Hi, the provincial plant protection service is tendering for electric six-rotor spraying drones, for terraces and wet fields that its tractors can't reach. Count on 300 a year. Crews of two work from a trailer: spray, change the battery, refill, go again. Price is the biggest part of the tender score, so I want the aircraft without its battery to cost us under €3,500 to build, and crash repairs have to be affordable for a district workshop.

It should carry 25 kg of spray liquid and hover for 9 minutes with a full load, with at least 15% of the charge left. Full thrust should be at least 1.5 times the loaded weight. With its battery but no liquid it may weigh 36 kg at most. Ready to fly, no more than 3.2 m across; packed, it has to fit a 1.8 by 1.8 m trailer bed, and packing must need no tools. We need at least 4 L/min at 3 bar at the outlet, and 100 mm of air under its lowest point. They change chemicals often, so it must drain from the bottom, and a gloved hand must get inside to wipe it. It will stand in the sun at 45 °C, get wet with spray and be hosed down. The service already owns the batteries: 14 cells, 51.8 V, 28 Ah, 8.5 kg, 150 mm wide, 285 long and 130 high, with a handle and the power plug on top.

On our side it's the usual for a drone maker: our own machine shop, sheet metal, printers and electronics bench, and suppliers for composites, castings, extrusions, every sort of plastic moulding, rubber, springs and finishing. Use what suits.

The designer's answer:

**What the brief asks in numbers**

I budget 29.3 kg with the battery. Added up piece by piece in the materials chosen below, it comes to about 32.5 kg, so I size for 57.5 kg loaded. That is 57.5 × 9.81 / 6 = 94 N per rotor in hover. The structure is designed for 175 N per rotor.

**1. Propellers: as large as the battery needs**

Each has two blades and is 890 mm across. Hover takes about 7.4 kW, so 9 minutes use 7,400 × 0.15 = 1,110 Wh of the pack's 1,450. Power rises roughly as the diameter falls: at 700 mm it would be 9.4 kW and 1,411 Wh, with almost nothing in reserve. At 1,010 mm, with the same gap between tips, the aircraft would fill the whole 3.2 m. The shafts stand on a 975 mm radius, which leaves 85 mm between neighbouring tips.

**2. Motors without gears**

A 100 rpm/V outrunner drives each propeller directly. The blades take an estimated 3.7 N m in hover and 6.8 N m at full power; the motor gives 4 and 7.6. A geared motor would be smaller, but adds a gearbox to seal against spray. A 6001 bearing sits below and a 6901 above, with a wave spring taking out the play. The 80 A controller sits on the arm beside the motor, under fins; its peak is about 66 A.

**3. A tank that passes through the frame**

One tank stands on the frame, with a 202 × 130 mm sump reaching down through it. A tank wholly on top couldn't drain below the frame without pipes; one wholly below would have the frame over its opening, in the way of a gloved hand. The drain cap's underside is 131 mm above the ground. The tank's axis is 57 mm ahead of the rotors' centre, and the battery lies behind it.

The tank is rotationally moulded HDPE with a 3 mm wall. Blow moulding would be faster, but 300 a year don't pay for its tool. Moulded sizes scatter by about 1%, or 1.6 mm at each screw, 157 mm from the axis. So the top plate has 8 × 11 mm slots that point at the axis and give M6 screws 2.5 mm each way. The screws end in blind inserts, so none of them pierces the wetted floor.

A shut tank that warms from 20 to 45 °C gains 101 × 25 / 293 = 8.6 kPa from its air alone. The lid's two-way valve opens outward at 2 kPa.

**4. Arms that go round the tank**

A radial side arm would end about 15 mm from the sump, too tight for its leads to turn, and would cut through the side rail. So the side arms start ahead of the sump and sweep back 13.4°. The front and rear arms have their own angles and lengths.

The tubes are 6061 aluminium, 45 × 1.5 mm inside the fold and 35 × 1.5 mm outside. Carbon tube would be lighter, but the price aim and the district workshops decide: a new aluminium tube can be sawn, drilled and bonded in there. On the longest arm:
- at the root clamp: 175 N × 843 mm = 148 N m, over 2,158 mm³ = 68 MPa
- where the outer tube leaves the hinge: 175 × 607 mm = 106 N m, over 1,268 mm³ = 84 MPa

Both are well under the yield of about 240 MPa. Fatigue at the edges of clamp and bond is still to be tested.

**5. Folding without tools**

Arms that pull off would need a heavy connector each and leave loose parts. A lever latch is quick, but pulls on one side and leaves the gap open to spray. I choose a hinge inside a screwed sleeve. Fork and tongue both carry an M45 × 3 thread, and the sleeve draws their faces together over most of the circle. The joint has to bear 175 × 0.666 = 117 N m. Six turns by hand free it, an O-ring seals the sleeve's outer end while the thread alone closes the inner one, and a disc spring holds a folded arm where it is put. The leads run through the middle. Only friction keeps the sleeve tight in flight; it still needs a catch, which isn't in the model yet.

All arms fold the same way round. The blades fold too, on 16 mm stepped bushes: a blade pulls an estimated 2.4 kN at full power, and a bare 6 mm bolt would load its eye 2.7 times as hard.

**6. Two plates take the arms' bending**

Two 3 mm plates stand 62 mm apart. At the middle of a side arm's clamp the moment is 175 × 0.868 = 152 N m, which becomes 152 / 0.062 = 2.45 kN of push in one plate and pull in the other, shared by four M4 screws each. A single plate would have to bend instead.

**7. Battery, leads and electronics**

The pack slides in from behind into an open tray, 160 mm wide inside, under two straps. Its plug is the only isolator. Whoever plugs it in stands between the rear blades, so a safety switch, a sealed push button on the top plate about 100 mm from the plug, is wired to the flight controller. This keeps all six rotors locked from the moment the pack is plugged in, and locks them again at every disarming. The button must be held for a second and let go, and the rotors stay locked for another 20 s, long enough to step clear. A broken lead leaves them locked; in flight the button is ignored. Two 6 AWG leads run side by side to a distribution board between the plates, on the side away from the compass. The only hatch above the board lies under the nose cover, inside an 8 mm kerb. Flight controller, radio and power module sit on a deck over it.

**8. Spray line**

Two bought diaphragm pumps draw from a strainer in the sump, and feed a manifold, a flow meter and a twin nozzle with an anti-drip valve.

**Making**
- Frame plates, deck, tray, rails and walls: laser-cut sheet, bent where needed; no tools to pay for.
- Arm tubes: sawn and drilled.
- Root clamps, motor mounts and controller cases: sawn from extrusions, because each keeps one section along its length; then bored or milled.
- Hinges, sleeves, shafts, motor bases and bells: turned, then milled where needed.
- Blades: moulded in PA6-GF30. At 1,800 a year of each hand they earn a mould; roots are cored from below to keep the walls even.
- Nose cover: vacuum-formed 2 mm ASA with 3° of draft.
- Tank necks: turned HDPE, spin-welded in, since the tank's mould can't form threads.

**Assembly and service**
1. Screw clamps, posts and rails to the bottom plate, then add the legs.
2. Fit pumps, camera, manifold and distribution board.
3. Build each arm with its motor, controller and lamp; push it into its clamp, pinch it and plug it in.
4. Set in the walls and close the top plate.
5. Add the tank pad, safety switch, deck, modules, battery tray and receiver mast.
6. Lower the tank in, start all four screws, centre it, tighten, then connect the hoses.
7. Fit cover, lid, balanced propellers and battery.

A propeller comes off with four screws. An arm slides out once it is unplugged, its retaining screw is out and its clamp is loosened. The front arms' plugs are reached through the hatch once the nose cover and the deck are off. Those of the side and rear arms lie partly or wholly behind it, under the top plate, so these arms take longer to change.

**Check against the brief**
The aircraft can't be released before the blades have passed their whirl test and the safety switch its own, and the sleeves have their catch and the distribution board its sealing coat.
- 25 kg of liquid: met. The tank holds 26.1 L under the neck, and one moulded 1% small each way loses 0.8 L and still holds 25.3 L. A tank 25 mm lower would hold 2.25 L less over its 9 dm², only 23.9 L under the neck. Filled to the brim by mistake, it holds 27.2 L; the aircraft then weighs 59.7 kg, and its thrust is still 6 × 158 / 586 = 1.62 times that.
- 9 minutes with 15% left: 23% by calculation with a new pack, about 20% in air at 45 °C; to be tested in flight. A pack worn by a tenth would leave 11% in that heat, so the service must tell us how worn its packs are.
- Thrust of 1.5 times the weight: to be tested. The blades may fall a tenth short of 175 N; at 158 N it is 6 × 158 / 564 = 1.68. At 45 °C the air is 8% thinner than at 20 °C, which leaves about 1.55.
- 36 kg: met at about 32.5 kg, though over my own budget.
- 3.2 m across: met, 2.84 m.
- Trailer bed: met, about 1.53 × 1.53 m with the blades turned inward. The last arm rests on its neighbour at 85°.
- No tools for packing: met; sleeves, blades and mast turn by hand.
- 4 L/min at 3 bar: the nozzles are rated at 4.8; to be tested with both pumps.
- 100 mm of ground clearance: met, 131 mm.
- Cleaning: the 78 mm drain is at the bottom, and a gloved hand gets in through the 221 mm opening. The sump's floor lies 595 mm below the rim, about an arm's length, so wiping all of it is to be tested.
- 45 °C, spray and hosing: to be tested. The distribution board lies open to splashes from below and first needs a sealing coat, which the model lacks.
- Battery: met; the 150 mm pack lies in the 160 mm tray, with handle and plug free on top.
- €3,500 and repair cost: not costed; parts, work and the change of a rear arm must be priced before release.

**Weak spots I accept, the motors' and the last two only on their conditions**
- One outlet under the body sprays a narrow band.
- As the tank empties, 25 × 9.81 × 0.057 = 14 N m of trim shifts to the rotors, about 4 N on each front and rear one.
- The motors have only 8% of torque to spare in hover, by estimate. Blades a tenth short would take 3.7 / 0.9 = 4.1 N m, over the rated 4. Torque and winding heat must be measured at 45 °C; if either is too high, the blades or the motor must change.
- The upper motor bearing, bonded under preload, meets the lift before the lower one.
- The blades still need a whirl test. They must pass it above full speed, behind a guard, before anyone flies the aircraft.
- There is no wired stop button; disarming by radio stops the rotors. The safety switch beside the battery only keeps them from starting. Its lock and its 20 s must be tested with the propellers off, before anyone plugs in a battery with them on.

design.py (build123d, millimetres) builds the pieces and their assembly, and ends with product, the parts list, where each made piece names the folder of its shop programs. Its other words: bodies: what moves as one, the first standing still; joins: how the copies of a body hold; joints: a tree, each at 0 in the pose drawn; stops: copies that meet at the end of a range; cables: drawn only; order: each copy with the way it comes from, and how far; show: about six seconds of the product at work; carries: the load of its use; yearly: how many are made in a year; spec: the ratings, loads, sizes and flows of such a product; drives: what moves each axis; tools: tool points with their payload; balances: it walks, flies, swims or balances. Part 1 of 4:

FILE: design.py
"""Six-rotor crop-spraying drone. The nose points to -y."""
import math
from functools import cache

from build123d import *


# ---------------------------------------------------------------- layout
ROTOR_CIRCLE = 975
ARM_Z = 476
# kind of arm: heading on the +x side, then the distances from the rotor shaft to the fold and to the root
ARM_KINDS = {"Front": (-55.5, 482, 641), "Side": (13.4, 666, 843), "Rear": (63.5, 583, 779)}
# each arm, anticlockwise from the front left: kind, side, heading of its propeller
ARMS = [("Front", 1, 22), ("Side", 1, 97), ("Rear", 1, 142), ("Rear", -1, 21), ("Side", -1, 87), ("Front", -1, 156)]
BLADE_SWING = {3: -4}
CLEAR = {2.5: 2.9, 3: 3.4, 4: 4.5, 5: 5.5, 6: 6.6}
LEAD_IN = 0.5
SLIP, BOND_PLAY, RAW_PLAY, BEARING_GRIP = 0.1, 0.3, 0.4, 0.016  # on the diameter: machined, bonded or bolted in a raw tube, and an N7 seat

# ---------------------------------------------------------------- frame
PLATE_T, SHEET_T, BEND_R = 3, 2, 2  # plates
FRAME_GAP = 62
FLOOR_Z, ROOF_Z = ARM_Z - FRAME_GAP / 2, ARM_Z + FRAME_GAP / 2
UNDER_Z, TOP_Z = FLOOR_Z - PLATE_T, ROOF_Z + PLATE_T
FRAME_EDGE = [(105, -344), (159, -307), (169, -205), (169, 133.5), (111, 162.5), (82.5, 162.5), (82.5, 52)]
COUNTERSINK = {3: 6.72, 4: 8.96}  # ISO 10642
HATCH, HATCH_KERB = (120, 76), (6, 8)  # wholly under the nose cover; the width and height of its kerb
BELLY_WINDOWS = [(126, -57, 30, 104)]  # they drain the frame: x, y, width, length
RAIL_X, RAIL_Y, RAIL_FLANGE, RAIL_SCREW_IN = 168, (-158, 118), 20, 12
RAIL_SCREWS = [-147 + 46 * k for k in range(6)]
CLINCH = {3: (4.2, 6.3, 1.5), 4: (5.4, 7.9, 2)}  # clinch nuts: hole, body, height
CLINCH_D = CLINCH[3][0]
WALL_T, TAB_W, TAB_H, TAB_PLAY = SHEET_T, 14, 2.8, 0.3
FRONT_WALL_L, FRONT_WALL_Y, FRONT_TABS = 202, -340, (-70, 0, 70)
CHEEK_L, CHEEK_AT, CHEEK_HEADING, CHEEK_TABS = 72, (158.5, -265), 84.4, (-24, 24)
CLAMP_L, CLAMP_R, CLAMP_RIB, CLAMP_EAR = 50, 25.5, 8, (32, 14)
CLAMP_SCREWS = [(x, y) for x in (-18, 18) for y in (-14.5, 14.5)]
PINCH_SCREWS, PINCH_SEAT, SLIT = [(-12, 28), (12, 28)], CLAMP_EAR[1] / 2, 1.5
ROOT_COLLAR, ROOT_COLLAR_X, ROOT_COLLAR_BORE, ROOT_COLLAR_SCREWS = (10, 64), 6, 45.5, (-18, 18)
POST, POST_Y, POST_SCREW_Z = 12, (68, 148), (-16, 16)
TRAY_HALF, TRAY_Y, TRAY_Z, TRAY_LIP = 82, (58, 318), 356, (100, 24)
TRAY_WINDOWS = [(292, 388, 38, 42), (112, 402, 76, 56), (190, 402, 56, 56), (194, 470, 48, 50)]  # y, z, length, height
TRAY_EYE = (305, 474, 12)
TRAY_FLOOR_WINDOWS = [(112, 116, 68), (190, 116, 64)]  # y, width, length
BATTERY, BATTERY_Y, BATTERY_BEVEL = (150, 285, 130), 59, 8  # 1450 Wh in 5.5 L
HANDLE, HANDLE_BAR, HANDLE_Y = (95, 28), (8, 16), 300  # the pack's handle: opening, bar
TRAY_TAIL = (100, BATTERY_Y + BATTERY[1] + 13)  # the floor runs on under the pack's rear stop: width, end
STRAP_Y, STRAP_W, STRAP_T, BATTERY_STOP = (90, 245), 25, 1.5, (80, 10, 5)
RADAR_Y, RADAR_SCREW_X = 287, 26

# ---------------------------------------------------------------- legs
LEG_D, LEG_WALL, LEG_R, LEG_LEAN = 28, 1.5, 95, 21.5
LEG_X, LEG_Y = 122, -72
LEG_TOP, LEG_KNEE, LEG_KNEE_DROP, LEG_FOOT = 209, 414, 317, 286  # half lengths, and the drop in the loop's plane
LEG_DROP = (UNDER_Z - LEG_D / 2) / math.cos(math.radians(LEG_LEAN))
SOCKET_BAR, SOCKET_BACK, SOCKET_SHOULDER, SOCKET_END, SOCKET_BOLT, SOCKET_BORE = (45, 35), 30, 22, 58, 40, 16
SOCKET_SCREWS = [(u, v) for u in (0, -26) for v in (-12.5, 12.5)]  # they go in from below
SOCKET_SEAT, SOCKET_COUNTERBORE = 7, 7.5

# ---------------------------------------------------------------- arms and fold joints; z runs outward from the joint's faces
INNER_D, OUTER_D, TUBE_WALL = 45, 35, 1.5
TUBE_PAST_ROOT, TUBE_PAST_ROTOR = CLAMP_L + 2, 40
LOCK_D, LOCK_PITCH, LOCK_TURNS = 45, 3, 6  # M45 x 3
LOCK_BACKLASH = 0.5  # the tongue's thread is cut this much thin, so that the sleeve always pulls on the fork's
PIN_D, PIN_L, PIN_Y, KNUCKLE_R, TONGUE_W = 6, 28, 12.5, 6, 16.5
FOLD_SPRING, FOLD_SPRING_ROOM = (6.2, 12, 0.6, 0.95), 0.7  # bore, outside, strip, free height; 460 N, which brakes the fold with 1.4 N m
FORK_SLOT, PIN_GRIP = TONGUE_W + FOLD_SPRING_ROOM, 0.01
FORK_BORE, TONGUE_BORE, TONGUE_FLARE = 18, 14, 1.5  # the leads' way, flared at both mouths
SLOT_DEPTH, STOP_DEPTH = 12.5, 16.5
COLLAR_D, COLLAR_Z, FORK_THREAD, RELIEF_D, SPIGOT_L = 48, (-35, -17), 12, 41, 50
FORK_SCREW_Z, STUD_Z = -43, -23
BARREL_D, TONGUE_THREAD, BARREL_END, TUBE_SEAT, TUBE_SCREW_Z = 40, 24, 59, 9, 36
SEAL_Z, SEAL_GROOVE = 50, (37.7, 2)  # O-ring 37.6 x 1.5
GRIP_D, GRIP_END, STEP_D, STEP_END, NOSE_D, NOSE_END = 53, 19, 49, 29, 44, 54
FLUTES, FLUTE_D, FLUTE_DEPTH = 14, 10, 1.3
LUG_Z, LUG_W = (44, 49), 7
SPIGOT_R = INNER_D / 2 - TUBE_WALL - BOND_PLAY / 2
SOCKET_R, MOUTH_R = (OUTER_D + BOND_PLAY) / 2, TONGUE_BORE / 2 + TONGUE_FLARE
FORK_END = COLLAR_Z[0] - SPIGOT_L
FORK_SECTION = [
    (FORK_BORE / 2 + 1, 0), (LOCK_D / 2 - 2, 0), (LOCK_D / 2, -2), (LOCK_D / 2, -FORK_THREAD), (RELIEF_D / 2, -FORK_THREAD),
    (RELIEF_D / 2, COLLAR_Z[1]), (COLLAR_D / 2 - LEAD_IN, COLLAR_Z[1]), (COLLAR_D / 2, COLLAR_Z[1] - LEAD_IN),
    (COLLAR_D / 2, COLLAR_Z[0]), (SPIGOT_R, COLLAR_Z[0]), (SPIGOT_R, FORK_END + 1), (SPIGOT_R - LEAD_IN, FORK_END),
    (19, FORK_END), (19, -52), (16, -49), (16, -18), (FORK_BORE / 2, -18), (FORK_BORE / 2, -1)]
TONGUE_SECTION = [
    (MOUTH_R, 0), (LOCK_D / 2 - 2, 0), (LOCK_D / 2, 2), (LOCK_D / 2, TONGUE_THREAD - LEAD_IN),
    (LOCK_D / 2 - LEAD_IN, TONGUE_THREAD), (BARREL_D / 2, TONGUE_THREAD),
    (BARREL_D / 2, SEAL_Z - SEAL_GROOVE[1] / 2), (SEAL_GROOVE[0] / 2, SEAL_Z - SEAL_GROOVE[1] / 2),
    (SEAL_GROOVE[0] / 2, SEAL_Z + SEAL_GROOVE[1] / 2), (BARREL_D / 2, SEAL_Z + SEAL_GROOVE[1] / 2),
    (BARREL_D / 2, BARREL_END - 1), (BARREL_D / 2 - LEAD_IN, BARREL_END), (SOCKET_R + LEAD_IN, BARREL_END),
    (SOCKET_R, BARREL_END - LEAD_IN), (SOCKET_R, TUBE_SEAT), (MOUTH_R, TUBE_SEAT), (TONGUE_BORE / 2, TUBE_SEAT - TONGUE_FLARE),
    (TONGUE_BORE / 2, 2 * TONGUE_FLARE), (MOUTH_R - 1, 0.8)]
SLEEVE_BORE, SLEEVE_RELIEF = BARREL_D + SLIP, (45.6, 6)
SEAL_LEAD_IN = (0.55, 2)  # 15 degrees, from outside the O-ring
SLEEVE_SECTION = [
    (LOCK_D / 2 + LEAD_IN, -FORK_THREAD), (GRIP_D / 2 - 1.5, -FORK_THREAD), (GRIP_D / 2, 1.5 - FORK_THREAD), (GRIP_D / 2, GRIP_END - 2),
    (STEP_D / 2, GRIP_END), (STEP_D / 2, STEP_END), (NOSE_D / 2, STEP_END), (NOSE_D / 2, LUG_Z[0]), (STEP_D / 2, LUG_Z[0]),
    (STEP_D / 2, LUG_Z[1]), (NOSE_D / 2, LUG_Z[1]), (NOSE_D / 2, NOSE_END - LEAD_IN), (NOSE_D / 2 - LEAD_IN, NOSE_END),
    (SLEEVE_BORE / 2, NOSE_END), (SLEEVE_BORE / 2, TONGUE_THREAD + SEAL_LEAD_IN[1]),
    (SLEEVE_BORE / 2 + SEAL_LEAD_IN[0], TONGUE_THREAD), (SLEEVE_RELIEF[0] / 2, TONGUE_THREAD),
    (SLEEVE_RELIEF[0] / 2, TONGUE_THREAD - SLEEVE_RELIEF[1]), (LOCK_D / 2, TONGUE_THREAD - SLEEVE_RELIEF[1]),
    (LOCK_D / 2, LEAD_IN - FORK_THREAD)]

# ---------------------------------------------------------------- pods; the origin is where the rotor's axis meets the tube's
MOUNT_L, MOUNT_R, MOUNT_SIDE, PAD_Z, PAD_T, PAD_HALF = 2 * TUBE_PAST_ROTOR, 20, 20.5, 22, 4, 29.5
EAR_HALF, EAR_Z, EAR_END, EAR_SCREW_Z, EAR_SCREWS = 7, -32, 24, -26.5, (-32, -16, 0, 16)
WING_HALF, WING_R = 17, 5.5  # the pad's wings are only as long as the screws need, and leave the motor 1000 mm2 of air inlet
MOTOR_SCREWS = [(x, y) for x in (-12, 12) for y in (-25, 25)]
SHAFT_D, LOWER_BEARING, UPPER_BEARING = 12, (28, 8, 29), (24, 6, 49)  # 6001 and 6901: outside, width, z
SHAFT_R = SHAFT_D / 2 - 0.005
RING_SUNK, TOWER_D, TOWER_TOP, BASE_D, BASE_TOP = 2, 36, 58, 94, 30
PRELOAD_SPRING, PRELOAD_ROOM, BEARING_PLAY = (20.5, 23.7, 0.3), 1.2, 0.02  # bore, outside, strip; fitted height; the seat's play
STATOR_D, STATOR_Z, STATOR_SLOTS, MAGNETS = 86, (35, 55), 24, 28
MOTOR_D, MAGNET_RING_D, BELL_Z, HUB_Z = 98, 95, 31, 66
VENTS, VENT_R, VENT_W, VENT_ARC, VENT_FLOOR = 18, 45.2, 3, 11, 57
PHASE_Z, PHASE_Y, PHASE_D, BOOT = 26, (-4.5, 0, 4.5), 3, (12, 15, 5)
UPPER_SEAT, LOWER_SEAT = (UPPER_BEARING[0] + BEARING_PLAY) / 2, (LOWER_BEARING[0] - BEARING_GRIP) / 2
TOWER_LIP = sum(UPPER_BEARING[1:]) + PRELOAD_ROOM
BASE_SECTION = [
    (LOWER_BEARING[0] / 2 + LEAD_IN, PAD_Z), (BASE_D / 2 - 1, PAD_Z), (BASE_D / 2, PAD_Z + 1), (BASE_D / 2, BASE_TOP), (21, BASE_TOP),
    (21, STATOR_Z[0]), (TOWER_D / 2 - 0.02, STATOR_Z[0]), (TOWER_D / 2 - 0.02, TOWER_TOP - LEAD_IN), (TOWER_D / 2 - LEAD_IN, TOWER_TOP),
    (10.5, TOWER_TOP), (10.5, TOWER_LIP), (UPPER_SEAT, TOWER_LIP), (UPPER_SEAT, sum(LOWER_BEARING[1:])),
    (LOWER_SEAT, sum(LOWER_BEARING[1:])), (LOWER_SEAT, PAD_Z + LEAD_IN)]
BASE_WINDOWS, BASE_WINDOW_R, BASE_WINDOW_D = (0, 37, 90, 143, 180, 217, 270, 323), 33.5, 19  # cooling air comes in here
BELL_SECTION = [
    (SHAFT_D / 2 + LEAD_IN, HUB_Z), (24, HUB_Z), (25, 64.5), (44, 62.5), (MOTOR_D / 2, 58.5), (MOTOR_D / 2, BELL_Z),
    (MAGNET_RING_D / 2 + 0.3, BELL_Z), (MAGNET_RING_D / 2, BELL_Z + 1), (MAGNET_RING_D / 2, 56), (46, 56), (46, 58), (43.5, 60),
    (SHAFT_D / 2, 60), (SHAFT_D / 2, HUB_Z - LEAD_IN)]
SHAFT_HEAD, SHAFT_END = (16, 3), LOWER_BEARING[2] + 1  # the retainer always bears on the inner ring
SHAFT_SECTION = [
    (0, SHAFT_END), (SHAFT_R - LEAD_IN, SHAFT_END), (SHAFT_R, SHAFT_END + 1), (SHAFT_R, HUB_Z), (SHAFT_HEAD[0] / 2 - 0.02, HUB_Z),
    (SHAFT_HEAD[0] / 2 - 0.02, HUB_Z + SHAFT_HEAD[1] - LEAD_IN), (SHAFT_HEAD[0] / 2 - LEAD_IN, HUB_Z + SHAFT_HEAD[1]), (0, HUB_Z + SHAFT_HEAD[1])]
SHAFT_TAP = 11
# plain rings: bore, outside, length
PILOT_RING, BEARING_SPACER, BELL_SPACER, RETAINER = (24, 27.94, 8.8), (12.1, 15.5, 12), (12.1, 15.5, 5), (5.3, 16.5, 2.5)
HUB_D, HUB_W, HUB_ARM_T, HUB_BLOCK, BLADE_PIVOT = 48, 26, 9, 20.7, 34
HUB_SCREWS = [(x, y) for x in (-8, 8) for y in (-17.5, 17.5)]
ROOT_T, THRUST_T = 11, 0.5  # a thrust washer lies on each side of the root
BLADE_SHIM = (10.2, 22, 0.5)  # it spreads the spring's force over the upper washer
BLADE_SPRING, BLADE_SPRING_ROOM = (10.2, 20, 0.5, 1.15), 0.8  # DIN 2093 C 20; 205 N hold the blade with 0.3 N m, twice its own moment
PIVOT_BUSH = (6.1, 10, ROOT_T + 2 * THRUST_T + BLADE_SHIM[2] + BLADE_SPRING_ROOM)  # the M6 bolt clamps it solid
PIVOT_JOURNAL = (16, ROOT_T + 2 * THRUST_T - 0.2)  # the blade swings on the bush's thick part, which ends under the shim
BLADE_BORE = PIVOT_JOURNAL[0] + 0.3
BUSH_SECTION = [
    (PIVOT_BUSH[0] / 2, PIVOT_BUSH[2]), (PIVOT_BUSH[1] / 2, PIVOT_BUSH[2]), (PIVOT_BUSH[1] / 2, PIVOT_JOURNAL[1]),
    (PIVOT_JOURNAL[0] / 2, PIVOT_JOURNAL[1]), (PIVOT_JOURNAL[0] / 2, 0), (PIVOT_BUSH[0] / 2, 0)]
HUB_H = HUB_ARM_T + PIVOT_BUSH[2]
BLADE_Z = HUB_Z + HUB_ARM_T + THRUST_T + ROOT_T / 2
# A pair of blades lifts 94 N in hover (2650 rpm, 3.7 N m) and 175 N at most (3600 rpm, 6.8 N m).
# blade sections: radius, chord, leading edge ahead of the blade's axis, pitch, thickness, rise of the back, droop, thickness of the edges
BLADE_ROWS = [
    (49, HUB_W, HUB_W / 2, 0, ROOT_T, 0, 0, ROOT_T), (56, 27, 13, 2, 8.2, 0.9, -0.1, 7.2), (66, 33, 14.5, 7, 6.2, 2.1, -0.3, 4.1),
    (80, 46, 19, 12, 5.4, 3.5, -0.6, 2.1), (105, 65, 26, 16.5, 5.4, 4.8, -1.1, 1.1), (135, 73, 29, 17, 5.4, 5, -1.5, 0.9),
    (170, 69, 28, 16, 5.4, 4.8, -1.5, 0.9), (210, 58, 24, 14.5, 5.4, 4.4, -1, 0.9), (260, 48, 20, 13, 5.3, 4, 0.3, 0.9),
    (320, 40, 17, 11.5, 4.8, 3.3, 2.3, 0.9), (380, 32, 14, 10, 3.6, 2.4, 4.5, 0.9), (420, 25, 11, 9, 2.6, 1.6, 6, 0.9), (445, 19, 8, 8, 1.9, 1, 7, 0.9)]
ROOT_L, ROOT_DRAFT = (-12.5, BLADE_ROWS[0][0] - BLADE_PIVOT), 2
ROOT_WALL, ROOT_ROOF, EYE_R = 3.5, 4.4, BLADE_BORE / 2 + 2  # the neck is cored from below
POCKET_END, POCKET_TILT, POCKET_R = 62, (4, 6), 0.6
ESC_X, ESC_Z, ESC_ROOM = (-168, -54), (12, 40), (28, 20.5, 37)  # room: width, floor, roof
FINS, FIN_T, FIN_TOP, FIN_END = 6, 2, 47, -116
FIN_ROWS, FIN_GAP, FIN_GAP_DEPTH = 8, 3, 5
ESC_BAY, ESC_BAY_X = (25, 22, 3), -75.5  # the opening over the phase terminals: length, width, radius
ESC_LID_T, ESC_LID_DRAFT, ESC_GASKET = 2, 3, (1, 0.8)  # the gasket, free and squeezed
ESC_HUMP, ESC_HUMP_X, ESC_RIB, ESC_RIBS = (19, 33, 3.5), -105.5, (2, 33, 3), (-82, -71)
ESC_LID_SCREWS = [(x, y) for x in (-92, -58.5) for y in (-12, 12)]
PHASE_SCREWS, PHASE_SEAT, PHASE_TAP = [(-82, y) for y in (-7.2, 0, 7.2)], 26, 4.8
PHASE_LUG = (5.6, 0.8, 11, 4)  # width, thickness, reach, barrel
BULLETS, BULLET_D, SIGNAL_PLUG, SIGNAL_PLUG_Y = (5, 4), 6, (5.5, 3.2), 4.9  # plus and minus differ in size, which keys them
ESC_PLUG_L, WIRE_STEP = 7, 3.6  # the plugs go this far into the controller and stand as far out
ESC_PORT_X, ESC_PORT_D, ESC_PORTS, ESC_BOSS_D = -146, 18, [(-14, 30), (14, 30)], 6.5  # the port in the floor
ESC_SCREWS, ESC_SCREW_Z, BAND_X, BAND_TOP, BAND_T = (-135, -95), 30, (-134, -104), 35, 1.5
LAMP_SCREW_X, LAMP_BOARD_D, LAMP_BOARD_T, LAMP_BOARD_SCREW, LAMP_PAD = 32, 26, 1.6, 9, 2.1
LAMP_SEAT, LENS_SEAT, LENS_D, LENS_H, LENS_WALL, LENS_DRAFT = 7, 4, 34, 16, 2, 8
LAMP_SPIGOT_R = OUTER_D / 2 - TUBE_WALL - RAW_PLAY / 2
LAMP_SECTION = [
    (6, LAMP_SEAT), (14, LAMP_SEAT), (14.5, LAMP_SEAT - LEAD_IN), (14.5, LENS_SEAT), (18.5, LENS_SEAT), (19, LENS_SEAT - LEAD_IN), (19, 0),
    (LAMP_SPIGOT_R, 0), (LAMP_SPIGOT_R, -12), (LAMP_SPIGOT_R - 1, -13), (6, -13)]

# ---------------------------------------------------------------- tank; x and y from its own axis
TANK_Y, TANK_WALL, TANK_R = -57, 3, 9
TANK_FOOT, TANK_PAD_T, TANK_PAD_HALF, TANK_PAD_Y = 3.5, 4, 152, (-176, 48)  # the floor rests on 380 cm2 of firm foam, at 7 kPa
TANK_Z, SHOULDER_Z, TANK_TOP = TOP_Z + TANK_FOOT, 692, 732
TANK_HALF, TANK_FRONT, TANK_CORNER = 168, 143, 130
# one quarter's facets, each through three points
TANK_FACETS = [
    [(TANK_HALF + 1, 0, TANK_Z), (TANK_HALF + 1, 50, TANK_Z), (TANK_HALF - 1, 0, SHOULDER_Z)],
    [(0, TANK_FRONT, TANK_Z), (50, TANK_FRONT, TANK_Z), (0, TANK_FRONT - 2, SHOULDER_Z)],
    [(108, TANK_FRONT, TANK_Z), (TANK_HALF, TANK_CORNER + 2, TANK_Z), (108, TANK_FRONT - 2, SHOULDER_Z)],
    [(TANK_HALF - 1, 0, SHOULDER_Z), (TANK_HALF - 1, 50, SHOULDER_Z), (138, 0, TANK_TOP)],
    [(0, TANK_FRONT - 2, SHOULDER_Z), (50, TANK_FRONT - 2, SHOULDER_Z), (0, 128, TANK_TOP)],
    [(48, TANK_FRONT - 2, SHOULDER_Z - 2), (108, TANK_FRONT - 2, SHOULDER_Z - 27), (TANK_HALF, TANK_CORNER - 2, SHOULDER_Z - 12)],
    [(TANK_HALF, TANK_CORNER - 4, SHOULDER_Z - 4), (138, 103, TANK_TOP), (45, 128, TANK_TOP)]]
SUMP, SUMP_Z, FUNNEL_Z = (202, 130), 228, 166
SUMP_FACETS = [
    [(SUMP[0] / 2 + 1, 0, TANK_Z), (SUMP[0] / 2 + 1, 50, TANK_Z), (SUMP[0] / 2 - 2, 0, SUMP_Z)],
    [(0, SUMP[1] / 2 + 1, TANK_Z), (50, SUMP[1] / 2 + 1, TANK_Z), (0, SUMP[1] / 2 - 2, SUMP_Z)],
    [(SUMP[0] / 2 - 2, 0, SUMP_Z), (SUMP[0] / 2 - 2, 50, SUMP_Z), (50, 0, FUNNEL_Z)],
    [(0, SUMP[1] / 2 - 2, SUMP_Z - 10), (50, SUMP[1] / 2 - 2, SUMP_Z - 10), (0, 53, FUNNEL_Z)]]
SUMP_FLUTE_R, SUMP_FLUTE_DEPTH = 45, 8
LAND_Y, LAND_Z, LAND_RUN_OUT = 4 - SUMP[1] / 2, 395, 20  # a flat, 37 wide, up the front flute takes the outlet's flange
TANK_OPENING = (SUMP[0] + 8, SUMP[1] + 8)
NECK_D, NECK_PITCH, NECK_TOP, NECK_MOUTH = 235, 4, 764, 221  # M235 x 4
CAP_THREAD, CAP_PITCH, DRAIN_Z, DRAIN_MOUTH = 90, 2, 136, 78  # M90 x 2
NECK_SPIGOT = 2  # a mould that parts along the flutes forms no threads, so both necks are spin-welded in
TANK_SCREWS = [(x, y) for x in (-140, 140) for y in (-70, 70)]
TANK_INSERT, TANK_INSERT_FLANGE, TANK_INSERT_TAP = (10, 12.5), 14, 11  # in blind moulded pockets: the wall closes over them
TANK_SLOT = (11, 8)  # the top plate's slots point at the tank's axis: they take up its shrinkage and keep it centred
TANK_WASHER = (6.4, 12, 1.6)  # ISO 7089 M6, across the slot: bore, outside, thickness
TANK_PAD_HOLE, TANK_ACCESS = TANK_INSERT_FLANGE + 4, TANK_WASHER[1] + 2  # screw and washer come up through the bottom plate
GASKET_T, GASKET_SQUEEZED, GASKET_GRIP, LID_WALL = 3, 2, 0.8, 2.5  # foam, which a hand can squeeze by a third
LID_D, LID_H, LID_RIBS, LID_WELL_R, LID_WELL = 241, 33, 14, 90, 10
LID_CROWN_R, LID_CROWN = 108, 2.5
LID_TOP = NECK_TOP + GASKET_SQUEEZED + LID_WALL
SPOUT_H, SPOUT_WALL, SPOUT_MOUTH, BREATHER = 15, 4, 72, (0, 68, 6)  # the hole of the vent valve
UMBRELLA, VALVE_GROOVE = (2, 0.3, 0.1), (1.2, 0.6)  # the valve's lip: overhang, rim, preload; two grooves lead under it: width, depth
CAP_D, CAP_H, CAP_RIBS = 95, 19, 16
CAP_MOUTH, CAP_RUN_OUT, LID_MOUTH, LID_RUN_OUT = 5, 3, 1, 13  # plain lengths before and behind the threads

# ---------------------------------------------------------------- nose cover
COVER_T, COVER_R, COVER_Z, COVER_BACK = 2, 4, 506, -202
COVER_FRONT, COVER_DRAFT = -347, 3
COVER_WALL_LIFT = 3  # the back wall clears the screw heads, and the plate drains under it
COVER_RIM = [(173, COVER_BACK), (162, -312)]
COVER_LEAN = math.tan(math.radians(COVER_DRAFT))
COVER_SHOULDER = [(x - (z - COVER_Z) * COVER_LEAN, y, z) for (x, y), z in zip(COVER_RIM, (605, 536))]
COVER_RIDGE = [(120, COVER_BACK, 612), (116, -312, 575)]
# one half's facets, each through three points
COVER_FACETS = [
    [(*COVER_RIM[0], COVER_Z), (*COVER_RIM[1], COVER_Z), COVER_SHOULDER[0]],
    [*COVER_SHOULDER, COVER_RIDGE[1]], [*COVER_RIDGE, COVER_SHOULDER[0]], [(0, *COVER_RIDGE[0][1:]), *COVER_RIDGE],
    [(0, COVER_FRONT, COVER_Z), (50, COVER_FRONT, COVER_Z), (0, COVER_FRONT + 30 * COVER_LEAN, COVER_Z + 30)],
    [(109, COVER_FRONT, COVER_Z), (162, -313, COVER_Z), (108, COVER_FRONT + 30 * COVER_LEAN, COVER_Z + 30)],
    [(0, -345.5, 535), (50, -345.5, 535), (0, -334, 558)],
    [(0, -334, 558), (50, -334, 558), (0, -309, 576)],
    [(108, -345.5, 536), (161, -312, 534), (117, -303, 579)]]
EYE = [(-17, -13), (14, -13), (2, 24), (-18, -1)]  # the recess in each corner facet, in that facet's plane
EYE_AT, EYE_DEPTH, EYE_SLOPE = (127, -319, 551), 4, 45
BLOCK, BLOCK_HOLE = (21, 16, 12), 14  # depth, width, height of the cover's screw blocks

# ---------------------------------------------------------------- electrics and spray gear
DECK, DECK_Y, DECK_LIFT, DECK_SLOT, DECK_SLOT_X = (250, 90), -252, 12, (26, 76), 46
DECK_POSTS = [(x * s, y) for s in (-1, 1) for x, y in ((120, -240), (71, -291))]
DECK_Z = TOP_Z + DECK_LIFT
TAPE_T = 2
MODULE_Z = DECK_Z + SHEET_T + TAPE_T
# bought modules: size, centre
MODULES = {"Flight controller": ((54, 72, 18), (0, -252)), "Power module": ((42, 36, 16), (-89, -268)),
           "Bus hub": ((42, 32, 16), (-89, -230)), "Radio": ((44, 66, 22), (90, -250))}
PDB, PDB_Y, PDB_T, PDB_LIFT = (76, 142), -203, 2, 25
PDB_Z = FLOOR_Z + PDB_LIFT
PDB_POSTS = [(-32, -65), (32, -65), (-32, 62), (7, 51)]
ARM_SOCKET_X, ARM_SOCKET_Y = 38, {"Front": -35, "Side": -8, "Rear": 19}
PUMP_SOCKET_X, MODULE_SOCKET_Y, MAIN_TERMINALS, TERMINAL = 15, 42, [(24, 41), (24, 61)], (16, 16, 8)
TERMINAL_PINS = (2.54, 1.6, 6)  # pitch, hole and pins a side of the M6 power terminal
MAIN_LEAD_Y, LOOM_X, MAIN_PAIR = 34, 114, 8.2  # plus and minus run side by side, on the side away from the compass
SADDLE_X, SADDLE_Y, SADDLE_SCREW_Y = 58, -40, -13  # two saddles keep them together and take the pull
XT90, XT30 = (27, 21, 10.5), (15, 10, 5)
XT90_PIN, XT30_PIN = (-24.6, 5.45), (-14.05, 2.5)  # the minus pin, from the socket's mouth
PUMP_X, PUMP_Y, PUMP_Z, PUMP_D, PUMP_L = 52, -341, 409, 46, 105
PUMP_SCREWS, PUMP_FOOT = [(x, y) for x in (-30, 30) for y in (22, 82)], (68, 10, 3)
INLET_RISE, OUTLET_DROP, BARB_L = 6, 12, 18
MANIFOLD, MANIFOLD_Y, MANIFOLD_REAR, MANIFOLD_PORT_X, MANIFOLD_SCREW_X = (30, 35, 62), -280, 23, 7, 9
METER_H, NOZZLE_H = 40, 26
TEE_Y, BULKHEAD_Y = -140, TANK_Y + LAND_Y
BULKHEAD_D, BULKHEAD_FLANGE = 20, 32
CAMERA_Y, CAMERA_SCREW_X = -331, 6
GROMMET_HOLE, PUMP_LEAD_Y = 12, 38  # an XT30 plug passes the hole
GROMMETS = [(x, PUMP_Y + PUMP_LEAD_Y) for x in (PUMP_X, -PUMP_X)] + [(24, -292), (-24, -292), (0, 30)]
MAST_AT, MAST_L, MAST_SCREWS, RECEIVER_D = (-204, -74, 471), 118, (-19, 19), 54  # the foot holds the receiver clear of the full tank
MAST_PORT = (-110, 482, 6)  # y, z, diameter; the lead slackens as the mast rises
SWITCH_AT, SWITCH_SCREW_X = (101, 101), 11.5  # the safety switch, on the top plate beside the battery's plug
SWITCH_FLANGE, SWITCH_BUTTON, SWITCH_SPIGOT = (32, 14, 3), (13, 10), (8, 6)  # the spigot's hole and length
SWITCH_HOLES = [(SWITCH_AT[0] + side * SWITCH_SCREW_X, SWITCH_AT[1]) for side in (1, -1)]  # tapped in the plate

BASE = (Align.CENTER, Align.CENTER, Align.MIN)
HANG = (Align.CENTER, Align.CENTER, Align.MAX)
ALONG_X, FLIP = Rot(0, 90, 0), Rot(180, 0, 0)
TO_PLUS_Y, TO_MINUS_Y, TO_MINUS_X = Rot(-90, 0, 0), Rot(90, 0, 0), Rot(0, -90, 0)


# ---------------------------------------------------------------- where the arms, legs and walls lie
def polar(radius, angle):
    return radius * math.cos(math.radians(angle)), radius * math.sin(math.radians(angle))


def point(place, x=0, y=0, z=0):
    return (place * Pos(x, y, z)).position


def way(place, x=0, y=0, z=0):
    return point(place, x, y, z) - place.position


def plan(place, x=0, y=0):
    return tuple(point(place, x, y))[:2]


HEADINGS = [ARM_KINDS[kind][0] if side > 0 else 180 - ARM_KINDS[kind][0] for kind, side, _ in ARMS]
SHAFTS = [Pos(*polar(ROTOR_CIRCLE, 60 * k - 60), ARM_Z) for k in range(6)]
PODS = [shaft * Rot(0, 0, heading) for shaft, heading in zip(SHAFTS, HEADINGS)]
ROTORS = [shaft * Rot(0, 0, arm[2]) for shaft, arm in zip(SHAFTS, ARMS)]
FOLDS = [pod * Pos(-ARM_KINDS[arm[0]][1], 0, 0) for pod, arm in zip(PODS, ARMS)]
ROOTS = [pod * Pos(-ARM_KINDS[arm[0]][2], 0, 0) for pod, arm in zip(PODS, ARMS)]
CLAMPS = [root * Pos(-CLAMP_L / 2, 0, 0) * Rot(0, 0, 180 * k) for k, root in enumerate(ROOTS)]  # each slit lies clear of the tank
ROOT_COLLARS = [root * Pos(ROOT_COLLAR_X, 0, 0) for root in (ROOTS[0], ROOTS[-1])]
PIVOTS = [ROTORS[k // 2] * Rot(0, 0, 180 * k) * Pos(BLADE_PIVOT, 0, BLADE_Z) * Rot(0, 0, BLADE_SWING.get(k, 0)) for k in range(12)]
LEGS = [Pos(side * LEG_X, LEG_Y, UNDER_Z) * Rot(0, -side * LEG_LEAN, 0) for side in (1, -1)]
STRUTS = [Vector(0, end * (LEG_KNEE - LEG_TOP), -LEG_KNEE_DROP).normalized() for end in (-1, 1)]
LEG_ENDS = [(point(leg, 0, end * LEG_TOP), way(leg, *strut)) for leg in LEGS for end, strut in zip((-1, 1), STRUTS)]
SOCKET_TILT = math.degrees(math.acos(-LEG_ENDS[0][1].Z))
SOCKET_FEET = [Pos(at) * Rot(0, 0, math.degrees(math.atan2(down.Y, down.X))) for at, down in LEG_ENDS]
SOCKET_TURN = FLIP * Rot(0, SOCKET_TILT, 0)
SOCKETS = [foot * SOCKET_TURN for foot in SOCKET_FEET]
FRONT_WALL = Pos(0, FRONT_WALL_Y, ARM_Z)
CHEEKS = [Pos(side * CHEEK_AT[0], CHEEK_AT[1], ARM_Z) * Rot(0, 0, side * CHEEK_HEADING) for side in (1, -1)]
POSTS = [Pos(side * (TRAY_HALF + POST / 2), y, ARM_Z) * Rot(0, 0, 90 - 90 * side) for side in (1, -1) for y in POST_Y]
TANK = Pos(0, TANK_Y, 0)
BOARD = Pos(0, PDB_Y, PDB_Z)
ARM_SOCKETS = [Pos(side * ARM_SOCKET_X, ARM_SOCKET_Y[kind], PDB_T) * Rot(0, 0, 90 - 90 * side) for kind, side, _ in ARMS]
SMALL_SOCKETS = [Pos(side * PUMP_SOCKET_X, -PDB[1] / 2, PDB_T) * Rot(0, 0, -90) for side in (1, -1)]
SMALL_SOCKETS.append(Pos(-ARM_SOCKET_X, MODULE_SOCKET_Y, PDB_T) * Rot(0, 0, 180))
TERMINALS = [Pos(*at, PDB_T) for at in MAIN_TERMINALS]
SADDLES = [Pos(SADDLE_X, MAIN_LEAD_Y, ROOF_Z), Pos(LOOM_X, SADDLE_Y, ROOF_Z) * Rot(0, 0, 90)]
PUMPS = [Pos(side * PUMP_X, PUMP_Y, PUMP_Z) for side in (1, -1)]
CLAMP_HOLES = [plan(clamp, *at) for clamp in CLAMPS for at in CLAMP_SCREWS]
PINCH_HOLES = [plan(clamp, *at) for clamp in CLAMPS for at in PINCH_SCREWS]
RETAINING_HOLES = [plan(clamp) for clamp in CLAMPS]
COLLAR_HOLES = [plan(collar, 0, y) for collar in ROOT_COLLARS for y in ROOT_COLLAR_SCREWS]
SADDLE_HOLES = [plan(saddle, 0, SADDLE_SCREW_Y) for saddle in SADDLES]
RADAR_HOLES = [(side * RADAR_SCREW_X, RADAR_Y) for side in (1, -1)]
RAIL_HOLES = [(side * (RAIL_X - RAIL_SCREW_IN), y) for side in (1, -1) for y in RAIL_SCREWS]
POST_HOLES = [plan(post) for post in POSTS]
SOCKET_HOLES = [plan(foot, *at) for foot in SOCKET_FEET for at in SOCKET_SCREWS]
TANK_HOLES = [plan(TANK, *at) for at in TANK_SCREWS]
TANK_SLOTS = [TANK * Pos(x, y) * Rot(0, 0, math.degrees(math.atan2(y, x))) for x, y in TANK_SCREWS]
PUMP_HOLES = [plan(pump, *at) for pump in PUMPS for at in PUMP_SCREWS]
PDB_HOLES = [plan(BOARD, *at) for at in PDB_POSTS]
MANIFOLD_HOLES = [(side * MANIFOLD_SCREW_X, MANIFOLD_Y) for side in (1, -1)]
CAMERA_HOLES = [(side * CAMERA_SCREW_X, CAMERA_Y) for side in (1, -1)]
COVER_INSIDE = COVER_T / math.cos(math.radians(COVER_DRAFT)) + (TOP_Z - COVER_Z) * math.tan(math.radians(COVER_DRAFT))
COVER_TAPER = math.degrees(math.atan2(COVER_RIM[0][0] - COVER_RIM[1][0], COVER_RIM[0][1] - COVER_RIM[1][1]))
BLOCKS = [Pos(x, COVER_FRONT + COVER_INSIDE, TOP_Z) * Rot(0, 0, 90) for x in (-84, 84)]
BLOCKS += [Pos(side * COVER_RIM[0][0], COVER_BACK, TOP_Z) * Rot(0, 0, 90 + side * (90 - COVER_TAPER)) * Pos(COVER_INSIDE, side * 60, 0)
           for side in (1, -1)]
COVER_HOLES = [plan(block, BLOCK_HOLE) for block in BLOCKS]


# ---------------------------------------------------------------- features that many pieces share
def turned(section):
    """A half section (radius, z) revolved about Z."""
    with BuildPart() as part:
        with BuildSketch(Plane.XZ):
            Polygon(*section, align=None)
        revolve(axis=Axis.Z)
    return part.part


def ring_section(bore, outside, length):
    return [(bore / 2, 0), (outside / 2, 0), (outside / 2, length), (bore / 2, length)]


def rod(d, start, along, length):
    return Solid.make_cylinder(d / 2, length, Plane(origin=start, z_dir=along))


COARSE = {2.5: 0.45, 3: 0.5, 4: 0.7, 5: 0.8, 6: 1}


def drill_depth(size, depth, pitch=None):
    """A tap drill goes three pitches past the thread."""
    return depth + 3 * (pitch or COARSE[size])


def tapped(size, start, along, depth, pitch=None):
    """The room of a blind tapped hole: thread, tap drill and its point."""
    core, floor = (size - (pitch or COARSE[size])) / 2, drill_depth(size, depth, pitch)
    section = [(0, -1), (size / 2, -1), (size / 2, depth), (core, depth), (core, floor), (0, floor + 0.6 * core)]
    return Plane(origin=start, z_dir=along).location * turned(section)


def facet(points, inside, inset=0, mirror_x=1, mirror_y=1):
    """The plane through three points, looking away from a point inside, moved in by inset."""
    a, b, c = (Vector(x * mirror_x, y * mirror_y, z) for x, y, z in points)
    normal = (b - a).cross(c - a).normalized()
    normal *= math.copysign(1, normal.dot(a - Vector(inside)))
    return Plane(origin=a - normal * inset, z_dir=normal)


def tube(d, length, holes):
    """An arm tube along X; holes: diameter, x, the side of the wall."""
    with BuildPart() as part:
        with BuildSketch(Plane.YZ):
            Circle(d / 2)
            Circle(d / 2 - TUBE_WALL, mode=Mode.SUBTRACT)
        extrude(amount=length)
        for size, x, side in holes:
            add(rod(size, (x, 0, 0), side, d), mode=Mode.SUBTRACT)
    return part.part


# ---------------------------------------------------------------- frame
def plate_outline():
    """What both frame plates have: edge, tank opening, slots for the walls, holes for clamps, rails and posts."""
    with BuildSketch() as sketch:
        Polygon(*FRAME_EDGE, *[(-x, y) for x, y in reversed(FRAME_EDGE)], align=None)
        fillet(sketch.vertices(), 2)
        with Locations((0, TANK_Y)):
            RectangleRounded(*TANK_OPENING, 10, mode=Mode.SUBTRACT)
        for wall, tabs in ((FRONT_WALL, FRONT_TABS), *((cheek, CHEEK_TABS) for cheek in CHEEKS)):
            with Locations(*[Pos(0, 0, -ARM_Z) * wall * Pos(x, 0) for x in tabs]):
                Rectangle(TAB_W + TAB_PLAY, WALL_T + TAB_PLAY, mode=Mode.SUBTRACT)
        with Locations(*COLLAR_HOLES, *RAIL_HOLES, *POST_HOLES):
            Circle(CLEAR[3] / 2, mode=Mode.SUBTRACT)
        with Locations(*CLAMP_HOLES):
            Circle(CLEAR[4] / 2, mode=Mode.SUBTRACT)
    return sketch.sketch


def bottom_plate_outline():
    with BuildSketch() as sketch:
        add(plate_outline())
        for x, y, width, length in BELLY_WINDOWS:
            with Locations((x, y), (-x, y)):
                RectangleRounded(width, length, 8, mode=Mode.SUBTRACT)
        for d, places in ((CLEAR[3], PDB_HOLES + CAMERA_HOLES), (CLEAR[4], MANIFOLD_HOLES), (CLINCH_D, PUMP_HOLES), (CLINCH[4][0], SOCKET_HOLES),
                          (GROMMET_HOLE, GROMMETS), (TANK_ACCESS, TANK_HOLES), (7, COVER_HOLES)):  # the last two let a driver through
            with Locations(*places):
                Circle(d / 2, mode=Mode.SUBTRACT)
    return sketch.sketch


SUNK_HOLES = {3: COLLAR_HOLES + POST_HOLES, 4: CLAMP_HOLES}


def make_bottom_plate():
    with BuildPart() as part:
        extrude(bottom_plate_outline(), PLATE_T)
        for size, places in SUNK_HOLES.items():
            with Locations(*[Pos(*at) * FLIP for at in places]):
                CounterSinkHole(CLEAR[size] / 2, COUNTERSINK[size] / 2, PLATE_T, 90)
    return part.part


def make_top_plate():
    with BuildPart() as part:
        with BuildSketch():
            add(plate_outline())
            with Locations((0, DECK_Y)):
                RectangleRounded(*HATCH, 8, mode=Mode.SUBTRACT)
            with Locations(*TANK_SLOTS):
                SlotOverall(*TANK_SLOT, mode=Mode.SUBTRACT)
            for d, places in ((CLEAR[3], DECK_POSTS + COVER_HOLES + SADDLE_HOLES), (CLEAR[4], RETAINING_HOLES),
                              (2.5, SWITCH_HOLES), (SWITCH_SPIGOT[0], [SWITCH_AT]),
                              (5, PINCH_HOLES), (7, CAMERA_HOLES)):  # the last two let a driver through
                with Locations(*places):
                    Circle(d / 2, mode=Mode.SUBTRACT)
        extrude(amount=PLATE_T)
    return part.part


def make_hatch_kerb():
    """What lies on the top plate can't run into the hatch."""
    with BuildPart() as part:
        with BuildSketch():
            RectangleRounded(*(size + 2 * HATCH_KERB[0] for size in HATCH), 8 + HATCH_KERB[0])
            RectangleRounded(*HATCH, 8, mode=Mode.SUBTRACT)
        extrude(amount=HATCH_KERB[1])
    return part.part


def make_tank_pad():
    with BuildPart() as part:
        with BuildSketch():
            with Locations((0, sum(TANK_PAD_Y) / 2)):
                RectangleRounded(2 * TANK_PAD_HALF, TANK_PAD_Y[1] - TANK_PAD_Y[0], 10)
            with Locations((0, TANK_Y)):
                RectangleRounded(*TANK_OPENING, 10, mode=Mode.SUBTRACT)
            for d, places in ((TANK_PAD_HOLE, TANK_HOLES), (8, SADDLE_HOLES)):
                with Locations(*places):
                    Circle(d / 2, mode=Mode.SUBTRACT)
        extrude(amount=TANK_PAD_T)
    return part.part


def channel(width, height):
    """The section of a bent channel: its back lies on y = 0."""
    with BuildSketch() as sketch:
        with Locations((0, height)):
            RectangleRounded(width, 2 * height, BEND_R + SHEET_T)
            RectangleRounded(width - 2 * SHEET_T, 2 * (height - SHEET_T), BEND_R, mode=Mode.SUBTRACT)
        Rectangle(width, height, align=(Align.CENTER, Align.MIN), mode=Mode.INTERSECT)
    return sketch.sketch


def make_side_rail():
    """It lies on its back, flanges up."""
    with BuildPart() as part:
        with BuildSketch(Plane.XZ.offset(-RAIL_Y[1])):
            add(channel(FRAME_GAP, RAIL_FLANGE))
        extrude(amount=RAIL_Y[1] - RAIL_Y[0])
        with Locations(*[Pos(0, y, RAIL_SCREW_IN) * ALONG_X for y in RAIL_SCREWS]):
            Cylinder(CLINCH_D / 2, FRAME_GAP, mode=Mode.SUBTRACT)
    return part.part


MAST_RAIL_HOLES = [(CLINCH_D, ARM_Z - MAST_AT[2], MAST_AT[1] + y) for y in MAST_SCREWS] + [(MAST_PORT[2], ARM_Z - MAST_PORT[1], MAST_PORT[0])]


def make_mast_rail():
    with BuildPart() as part:
        add(make_side_rail())
        for d, x, y in MAST_RAIL_HOLES:
            with Locations((x, y)):
                Cylinder(d / 2, SHEET_T, align=BASE, mode=Mode.SUBTRACT)
    return part.part


def wall(length, tabs):
    with BuildPart() as part:
        with BuildSketch():
            Rectangle(length, FRAME_GAP)
            with Locations(*[(x, 0) for x in tabs]):
                Rectangle(TAB_W, FRAME_GAP + 2 * TAB_H)
        extrude(amount=WALL_T)
    return part.part


def make_front_wall():
    return wall(FRONT_WALL_L, FRONT_TABS)


def make_cheek_wall():
    return wall(CHEEK_L, CHEEK_TABS)


CLAMP_TAP = 8.5


def clamp_profile(bore):
    """A ring with ribs out to both plates, and an ear for the pinch screws."""
    with BuildSketch() as sketch:
        Circle(CLAMP_R)
        with Locations(*[(y, 0) for _, y in CLAMP_SCREWS[:2]]):
            RectangleRounded(CLAMP_RIB, FRAME_GAP, 0.5)
        RectangleRounded(CLAMP_RIB, FRAME_GAP / 2, 0.5, align=(Align.CENTER, Align.MIN))
        RectangleRounded(*CLAMP_EAR, 0.5, align=(Align.MIN, Align.CENTER))
        Circle(bore / 2, mode=Mode.SUBTRACT)
    return sketch.sketch

def make_root_clamp():
    """It turns the arm's bending into a push in one plate and a pull in the other."""
    half = FRAME_GAP / 2
    with BuildPart() as part:
        extrude(Plane.YZ * clamp_profile(INNER_D + SLIP), CLAMP_L / 2, both=True)
        chamfer([edge for edge in part.edges() if edge.is_closed], LEAD_IN)
        Box(CLAMP_L, CLAMP_EAR[0], SLIT, align=(Align.CENTER, Align.MIN, Align.CENTER), mode=Mode.SUBTRACT)
        for at in CLAMP_SCREWS:
            for side in (1, -1):
                add(tapped(4, (*at, side * half), (0, 0, -side), CLAMP_TAP), mode=Mode.SUBTRACT)
        add(rod(4, (0, 0, 0), (0, 0, 1), half), mode=Mode.SUBTRACT)
        with Locations(*PINCH_SCREWS):
            Cylinder(CLEAR[3] / 2, PINCH_SEAT, align=BASE, mode=Mode.SUBTRACT)
            Cylinder(1.5, PINCH_SEAT, align=HANG, mode=Mode.SUBTRACT)
    return part.part


def make_root_collar():
    """It closes a front corner of the frame round the arm."""
    with BuildPart() as part:
        Box(*ROOT_COLLAR, FRAME_GAP)
        Cylinder(ROOT_COLLAR_BORE / 2, ROOT_COLLAR[0], rotation=(0, 90, 0), mode=Mode.SUBTRACT)
        chamfer(part.edges().filter_by(GeomType.CIRCLE).sort_by(Axis.X)[-1], LEAD_IN)
        for y in ROOT_COLLAR_SCREWS:
            for side in (1, -1):
                add(tapped(3, (0, y, side * FRAME_GAP / 2), (0, 0, -side), CLAMP_TAP), mode=Mode.SUBTRACT)
    return part.part


def make_tray_post():
    with BuildPart() as part:
        Box(POST, POST, FRAME_GAP)
        with Locations(*[Pos(0, 0, z) * ALONG_X for z in POST_SCREW_Z]):
            Cylinder(2, POST, mode=Mode.SUBTRACT)
        for side in (1, -1):
            add(tapped(3, (0, 0, side * FRAME_GAP / 2), (0, 0, -side), CLAMP_TAP), mode=Mode.SUBTRACT)
    return part.part


BATTERY_Z = TRAY_Z + SHEET_T
BATTERY_TOP, BATTERY_SOLE = BATTERY_Z + BATTERY[2], BATTERY[0] - 2 * BATTERY_BEVEL


def tray_side_openings():
    """In y and z."""
    with BuildSketch() as sketch:
        for y, z, length, height in TRAY_WINDOWS:
            with Locations((y, z)):
                RectangleRounded(length, height, 4)
        with Locations(TRAY_EYE[:2]):
            Circle(TRAY_EYE[2] / 2)
        with Locations(*[(y, ARM_Z + z) for y in POST_Y for z in POST_SCREW_Z]):
            Circle(CLEAR[4] / 2)
    return sketch.sketch


def tray_floor_openings():
    with BuildSketch() as sketch:
        for y, width, length in TRAY_FLOOR_WINDOWS:
            with Locations((0, y)):
                RectangleRounded(width, length, 8)
        with Locations(*[(side * (BATTERY_SOLE / 2 + STRAP_T), y) for side in (1, -1) for y in STRAP_Y]):
            SlotOverall(STRAP_W + 5, 2 * STRAP_T, rotation=90)
        with Locations(*RADAR_HOLES):  # M4 clinch studs, flush under the pack
            Circle(2)
    return sketch.sketch


def tray_tail():
    with BuildSketch() as sketch:
        with Locations((0, TRAY_Y[1])):
            Rectangle(TRAY_TAIL[0], TRAY_TAIL[1] - TRAY_Y[1], align=(Align.CENTER, Align.MIN))
        fillet(sketch.vertices().group_by(Axis.Y)[-1], 6)
    return sketch.sketch


LIP_Y = TRAY_Y[0] - 2 - BEND_R - SHEET_T


def make_battery_tray():
    with BuildPart() as part:
        with BuildSketch(Plane.XZ.offset(-TRAY_Y[1])):
            with Locations((0, TRAY_Z)):
                add(channel(2 * TRAY_HALF, TOP_Z - TRAY_Z))
        extrude(amount=TRAY_Y[1] - TRAY_Y[0])
        with BuildSketch(Plane.YZ):  # the lip that stops the battery
            with Locations((TRAY_Y[0], TRAY_Z)):
                add(channel(2 * (TRAY_Y[0] - LIP_Y), TRAY_LIP[1]))
                Rectangle(20, TRAY_LIP[1], align=(Align.MIN, Align.MIN), mode=Mode.SUBTRACT)
        extrude(amount=TRAY_LIP[0] / 2, both=True)
        extrude(Pos(0, 0, TRAY_Z) * tray_tail(), SHEET_T)
        extrude(Plane.YZ * tray_side_openings(), TRAY_HALF, both=True, mode=Mode.SUBTRACT)
        extrude(Pos(0, 0, TRAY_Z) * tray_floor_openings(), SHEET_T, mode=Mode.SUBTRACT)
    return part.part


def make_deck():
    with BuildPart() as part:
        with BuildSketch():
            with Locations((0, DECK_Y)):
                RectangleRounded(*DECK, 6)
                with Locations((DECK_SLOT_X, 0), (-DECK_SLOT_X, 0)):
                    RectangleRounded(*DECK_SLOT, 3, mode=Mode.SUBTRACT)
            with Locations(*DECK_POSTS):
                Circle(CLEAR[3] / 2, mode=Mode.SUBTRACT)
        extrude(amount=SHEET_T)
    return part.part


# ---------------------------------------------------------------- legs
LEG_HALF = [Vector(0, LEG_TOP, 0) + STRUTS[1] * SOCKET_SHOULDER, Vector(0, LEG_KNEE, -LEG_KNEE_DROP), Vector(0, LEG_FOOT, -LEG_DROP)]
LEG_CORNERS = LEG_HALF + [Vector(0, -p.Y, p.Z) for p in reversed(LEG_HALF)]
LEG_BOLTS = [LEGS[0].inverse() * socket * Pos(0, 0, SOCKET_BOLT) for socket in SOCKETS[:2]]


def make_leg():
    with BuildPart() as part:
        with BuildLine() as path:
            FilletPolyline(*LEG_CORNERS, radius=LEG_R)
        with BuildSketch(Plane(origin=LEG_CORNERS[0], z_dir=STRUTS[1])):
            Circle(LEG_D / 2)
            Circle(LEG_D / 2 - LEG_WALL, mode=Mode.SUBTRACT)
        sweep(path=path.wire())
        with Locations(*[bolt * TO_PLUS_Y for bolt in LEG_BOLTS]):
            Cylinder(CLEAR[4] / 2, LEG_D + 2, mode=Mode.SUBTRACT)
    return part.part


SOCKET_SPIGOT = LEG_D - 2 * LEG_WALL - RAW_PLAY
SOCKET_STEP = SOCKET_BAR[0] - SOCKET_BACK
SOCKET_FACE = SOCKET_TURN.inverse()


def make_leg_socket():
    """Its spigot stands along Z; the slanted face lies under the bottom plate."""
    with BuildPart() as part:
        with Locations((SOCKET_BAR[0] / 2 - SOCKET_BACK, 0, 0)):
            Box(*SOCKET_BAR, SOCKET_BACK, align=HANG)
        Box(2 * SOCKET_STEP, SOCKET_BAR[1], SOCKET_SHOULDER, align=BASE)
        split(bisect_by=Plane(origin=(0, 0, 0), z_dir=way(SOCKET_FACE, z=-1)))
        with Locations((0, 0, SOCKET_SHOULDER)):
            Cylinder(SOCKET_SPIGOT / 2, SOCKET_END - SOCKET_SHOULDER, align=BASE)
            chamfer(part.edges().sort_by(Axis.Z)[-1], 1)
            Cylinder(SOCKET_BORE / 2, SOCKET_END, align=BASE, mode=Mode.SUBTRACT)
        with Locations(Pos(0, 0, SOCKET_BOLT) * TO_PLUS_Y):
            Cylinder(CLEAR[4] / 2, LEG_D, mode=Mode.SUBTRACT)
        with Locations(*[SOCKET_FACE * Pos(*at, -SOCKET_SEAT) for at in SOCKET_SCREWS]):
            Cylinder(SOCKET_COUNTERBORE / 2, SOCKET_BACK, align=HANG, mode=Mode.SUBTRACT)
            Cylinder(CLEAR[4] / 2, 3 * SOCKET_SEAT, mode=Mode.SUBTRACT)
    return part.part


# ---------------------------------------------------------------- arms
def inner_tube_plan(kind):
    _, fold, root = ARM_KINDS[kind]
    length = root + TUBE_PAST_ROOT - fold + COLLAR_Z[0]
    holes = [(CLEAR[4], TUBE_PAST_ROOT - CLAMP_L / 2, (0, 0, 1)), (CLEAR[4], length + FORK_SCREW_Z - COLLAR_Z[0], (0, 0, 1))]
    return INNER_D, length, holes


def outer_tube_plan(kind):
    rotor = ARM_KINDS[kind][1] - TUBE_SEAT
    holes = [(CLEAR[2.5], TUBE_SCREW_Z - TUBE_SEAT, (0, 0, 1)), (ESC_PORT_D, rotor + ESC_PORT_X, (0, 0, 1))]
    holes += [(CLEAR[3], rotor + LAMP_SCREW_X, (0, side, 0)) for side in (1, -1)]
    return OUTER_D, rotor + TUBE_PAST_ROTOR, holes


def make_front_inner_tube():
    return tube(*inner_tube_plan("Front"))


def make_side_inner_tube():
    return tube(*inner_tube_plan("Side"))


def make_rear_inner_tube():
    return tube(*inner_tube_plan("Rear"))


def make_front_outer_tube():
    return tube(*outer_tube_plan("Front"))


def make_side_outer_tube():
    return tube(*outer_tube_plan("Side"))


def make_rear_outer_tube():
    return tube(*outer_tube_plan("Rear"))


def make_hinge_fork():
    """The pin lies along X. The flat beside it stops the folded arm."""
    with BuildPart() as part:
        add(turned(FORK_SECTION))
        with BuildSketch(Plane.YZ):
            with Locations((PIN_Y, -STOP_DEPTH)):
                Rectangle(LOCK_D / 2, STOP_DEPTH, align=(Align.MIN, Align.MIN))
            with Locations((PIN_Y + KNUCKLE_R, 0)):
                RectangleRounded(LOCK_D, LOCK_D, KNUCKLE_R, align=(Align.MAX, Align.MAX), mode=Mode.SUBTRACT)
        extrude(amount=LOCK_D / 2, both=True, mode=Mode.SUBTRACT)
        Box(FORK_SLOT, LOCK_D, SLOT_DEPTH, align=(Align.CENTER, Align.MIN, Align.MAX), mode=Mode.SUBTRACT)
        add(rod(PIN_D - PIN_GRIP, (-LOCK_D / 2, PIN_Y, -KNUCKLE_R), (1, 0, 0), LOCK_D), mode=Mode.SUBTRACT)
        for z in (FORK_SCREW_Z, STUD_Z):
            add(rod(4, (0, 0, z), (-1, 0, 0), COLLAR_D), mode=Mode.SUBTRACT)
    return part.part


TONGUE_BLANK_D = LOCK_D - 4


def make_hinge_tongue():
    with BuildPart() as part:
        add(turned(TONGUE_SECTION))
        with BuildSketch(Plane.YZ.offset(FOLD_SPRING_ROOM / 2)):  # it lies on the lower ear
            with Locations((PIN_Y, -KNUCKLE_R)):
                Circle(KNUCKLE_R)
                Rectangle(2 * KNUCKLE_R, KNUCKLE_R, align=(Align.CENTER, Align.MIN))
                Circle((PIN_D + 0.03) / 2, mode=Mode.SUBTRACT)
        extrude(amount=TONGUE_W / 2, both=True)
        Cylinder(MOUTH_R, SLOT_DEPTH, align=HANG, mode=Mode.SUBTRACT)
        add(rod(2.5, (0, 0, TUBE_SCREW_Z), (-1, 0, 0), BARREL_D), mode=Mode.SUBTRACT)
    return part.part


FLUTE_CIRCLE = (GRIP_D + FLUTE_D) / 2 - FLUTE_DEPTH


def lug_outline():
    """The sleeve's nose with its two thumb lugs."""
    with BuildSketch() as sketch:
        Circle(NOSE_D / 2 + 0.2)
        Rectangle(STEP_D + 6, LUG_W)
        fillet([v for v in sketch.vertices() if abs(v.X) < STEP_D / 2 and abs(v.Y) > 1], 3.2)
    return sketch.sketch


def make_lock_sleeve():
    with BuildPart() as part:
        add(turned(SLEEVE_SECTION))
        with BuildSketch(Plane.XY.offset(-FORK_THREAD)):
            with PolarLocations(FLUTE_CIRCLE, FLUTES):
                Circle(FLUTE_D / 2)
        extrude(amount=FORK_THREAD + GRIP_END, mode=Mode.SUBTRACT)
        with BuildSketch(Plane.XY.offset(LUG_Z[0])):
            Circle(GRIP_D)
            add(lug_outline(), mode=Mode.SUBTRACT)
        extrude(amount=LUG_Z[1] - LUG_Z[0], mode=Mode.SUBTRACT)
    return part.part


# ---------------------------------------------------------------- pods
def mount_profile(bore):
    with BuildSketch() as sketch:
        Circle(MOUNT_R)
        with Locations((0, PAD_Z)):
            Rectangle(2 * PAD_HALF, PAD_T, align=(Align.CENTER, Align.MAX))
            Rectangle(2 * MOUNT_SIDE, PAD_Z + 5, align=(Align.CENTER, Align.MAX))
        Rectangle(2 * EAR_HALF, -EAR_Z, align=(Align.CENTER, Align.MAX))
        fillet([v for v in sketch.vertices() if v.Y < -10 or abs(v.X) > MOUNT_SIDE + 1], 1)
        Circle(bore / 2, mode=Mode.SUBTRACT)
        with Locations((15.5, 16.5), (-15.5, 16.5)):
            Circle(3, mode=Mode.SUBTRACT)
    return sketch.sketch


def wing_cuts():
    length, width = 60, 20
    with BuildSketch() as sketch:
        with GridLocations(2 * WING_HALF + length, 2 * MOUNT_SIDE + width, 2, 2):
            RectangleRounded(length, width, WING_R)
    return sketch.sketch
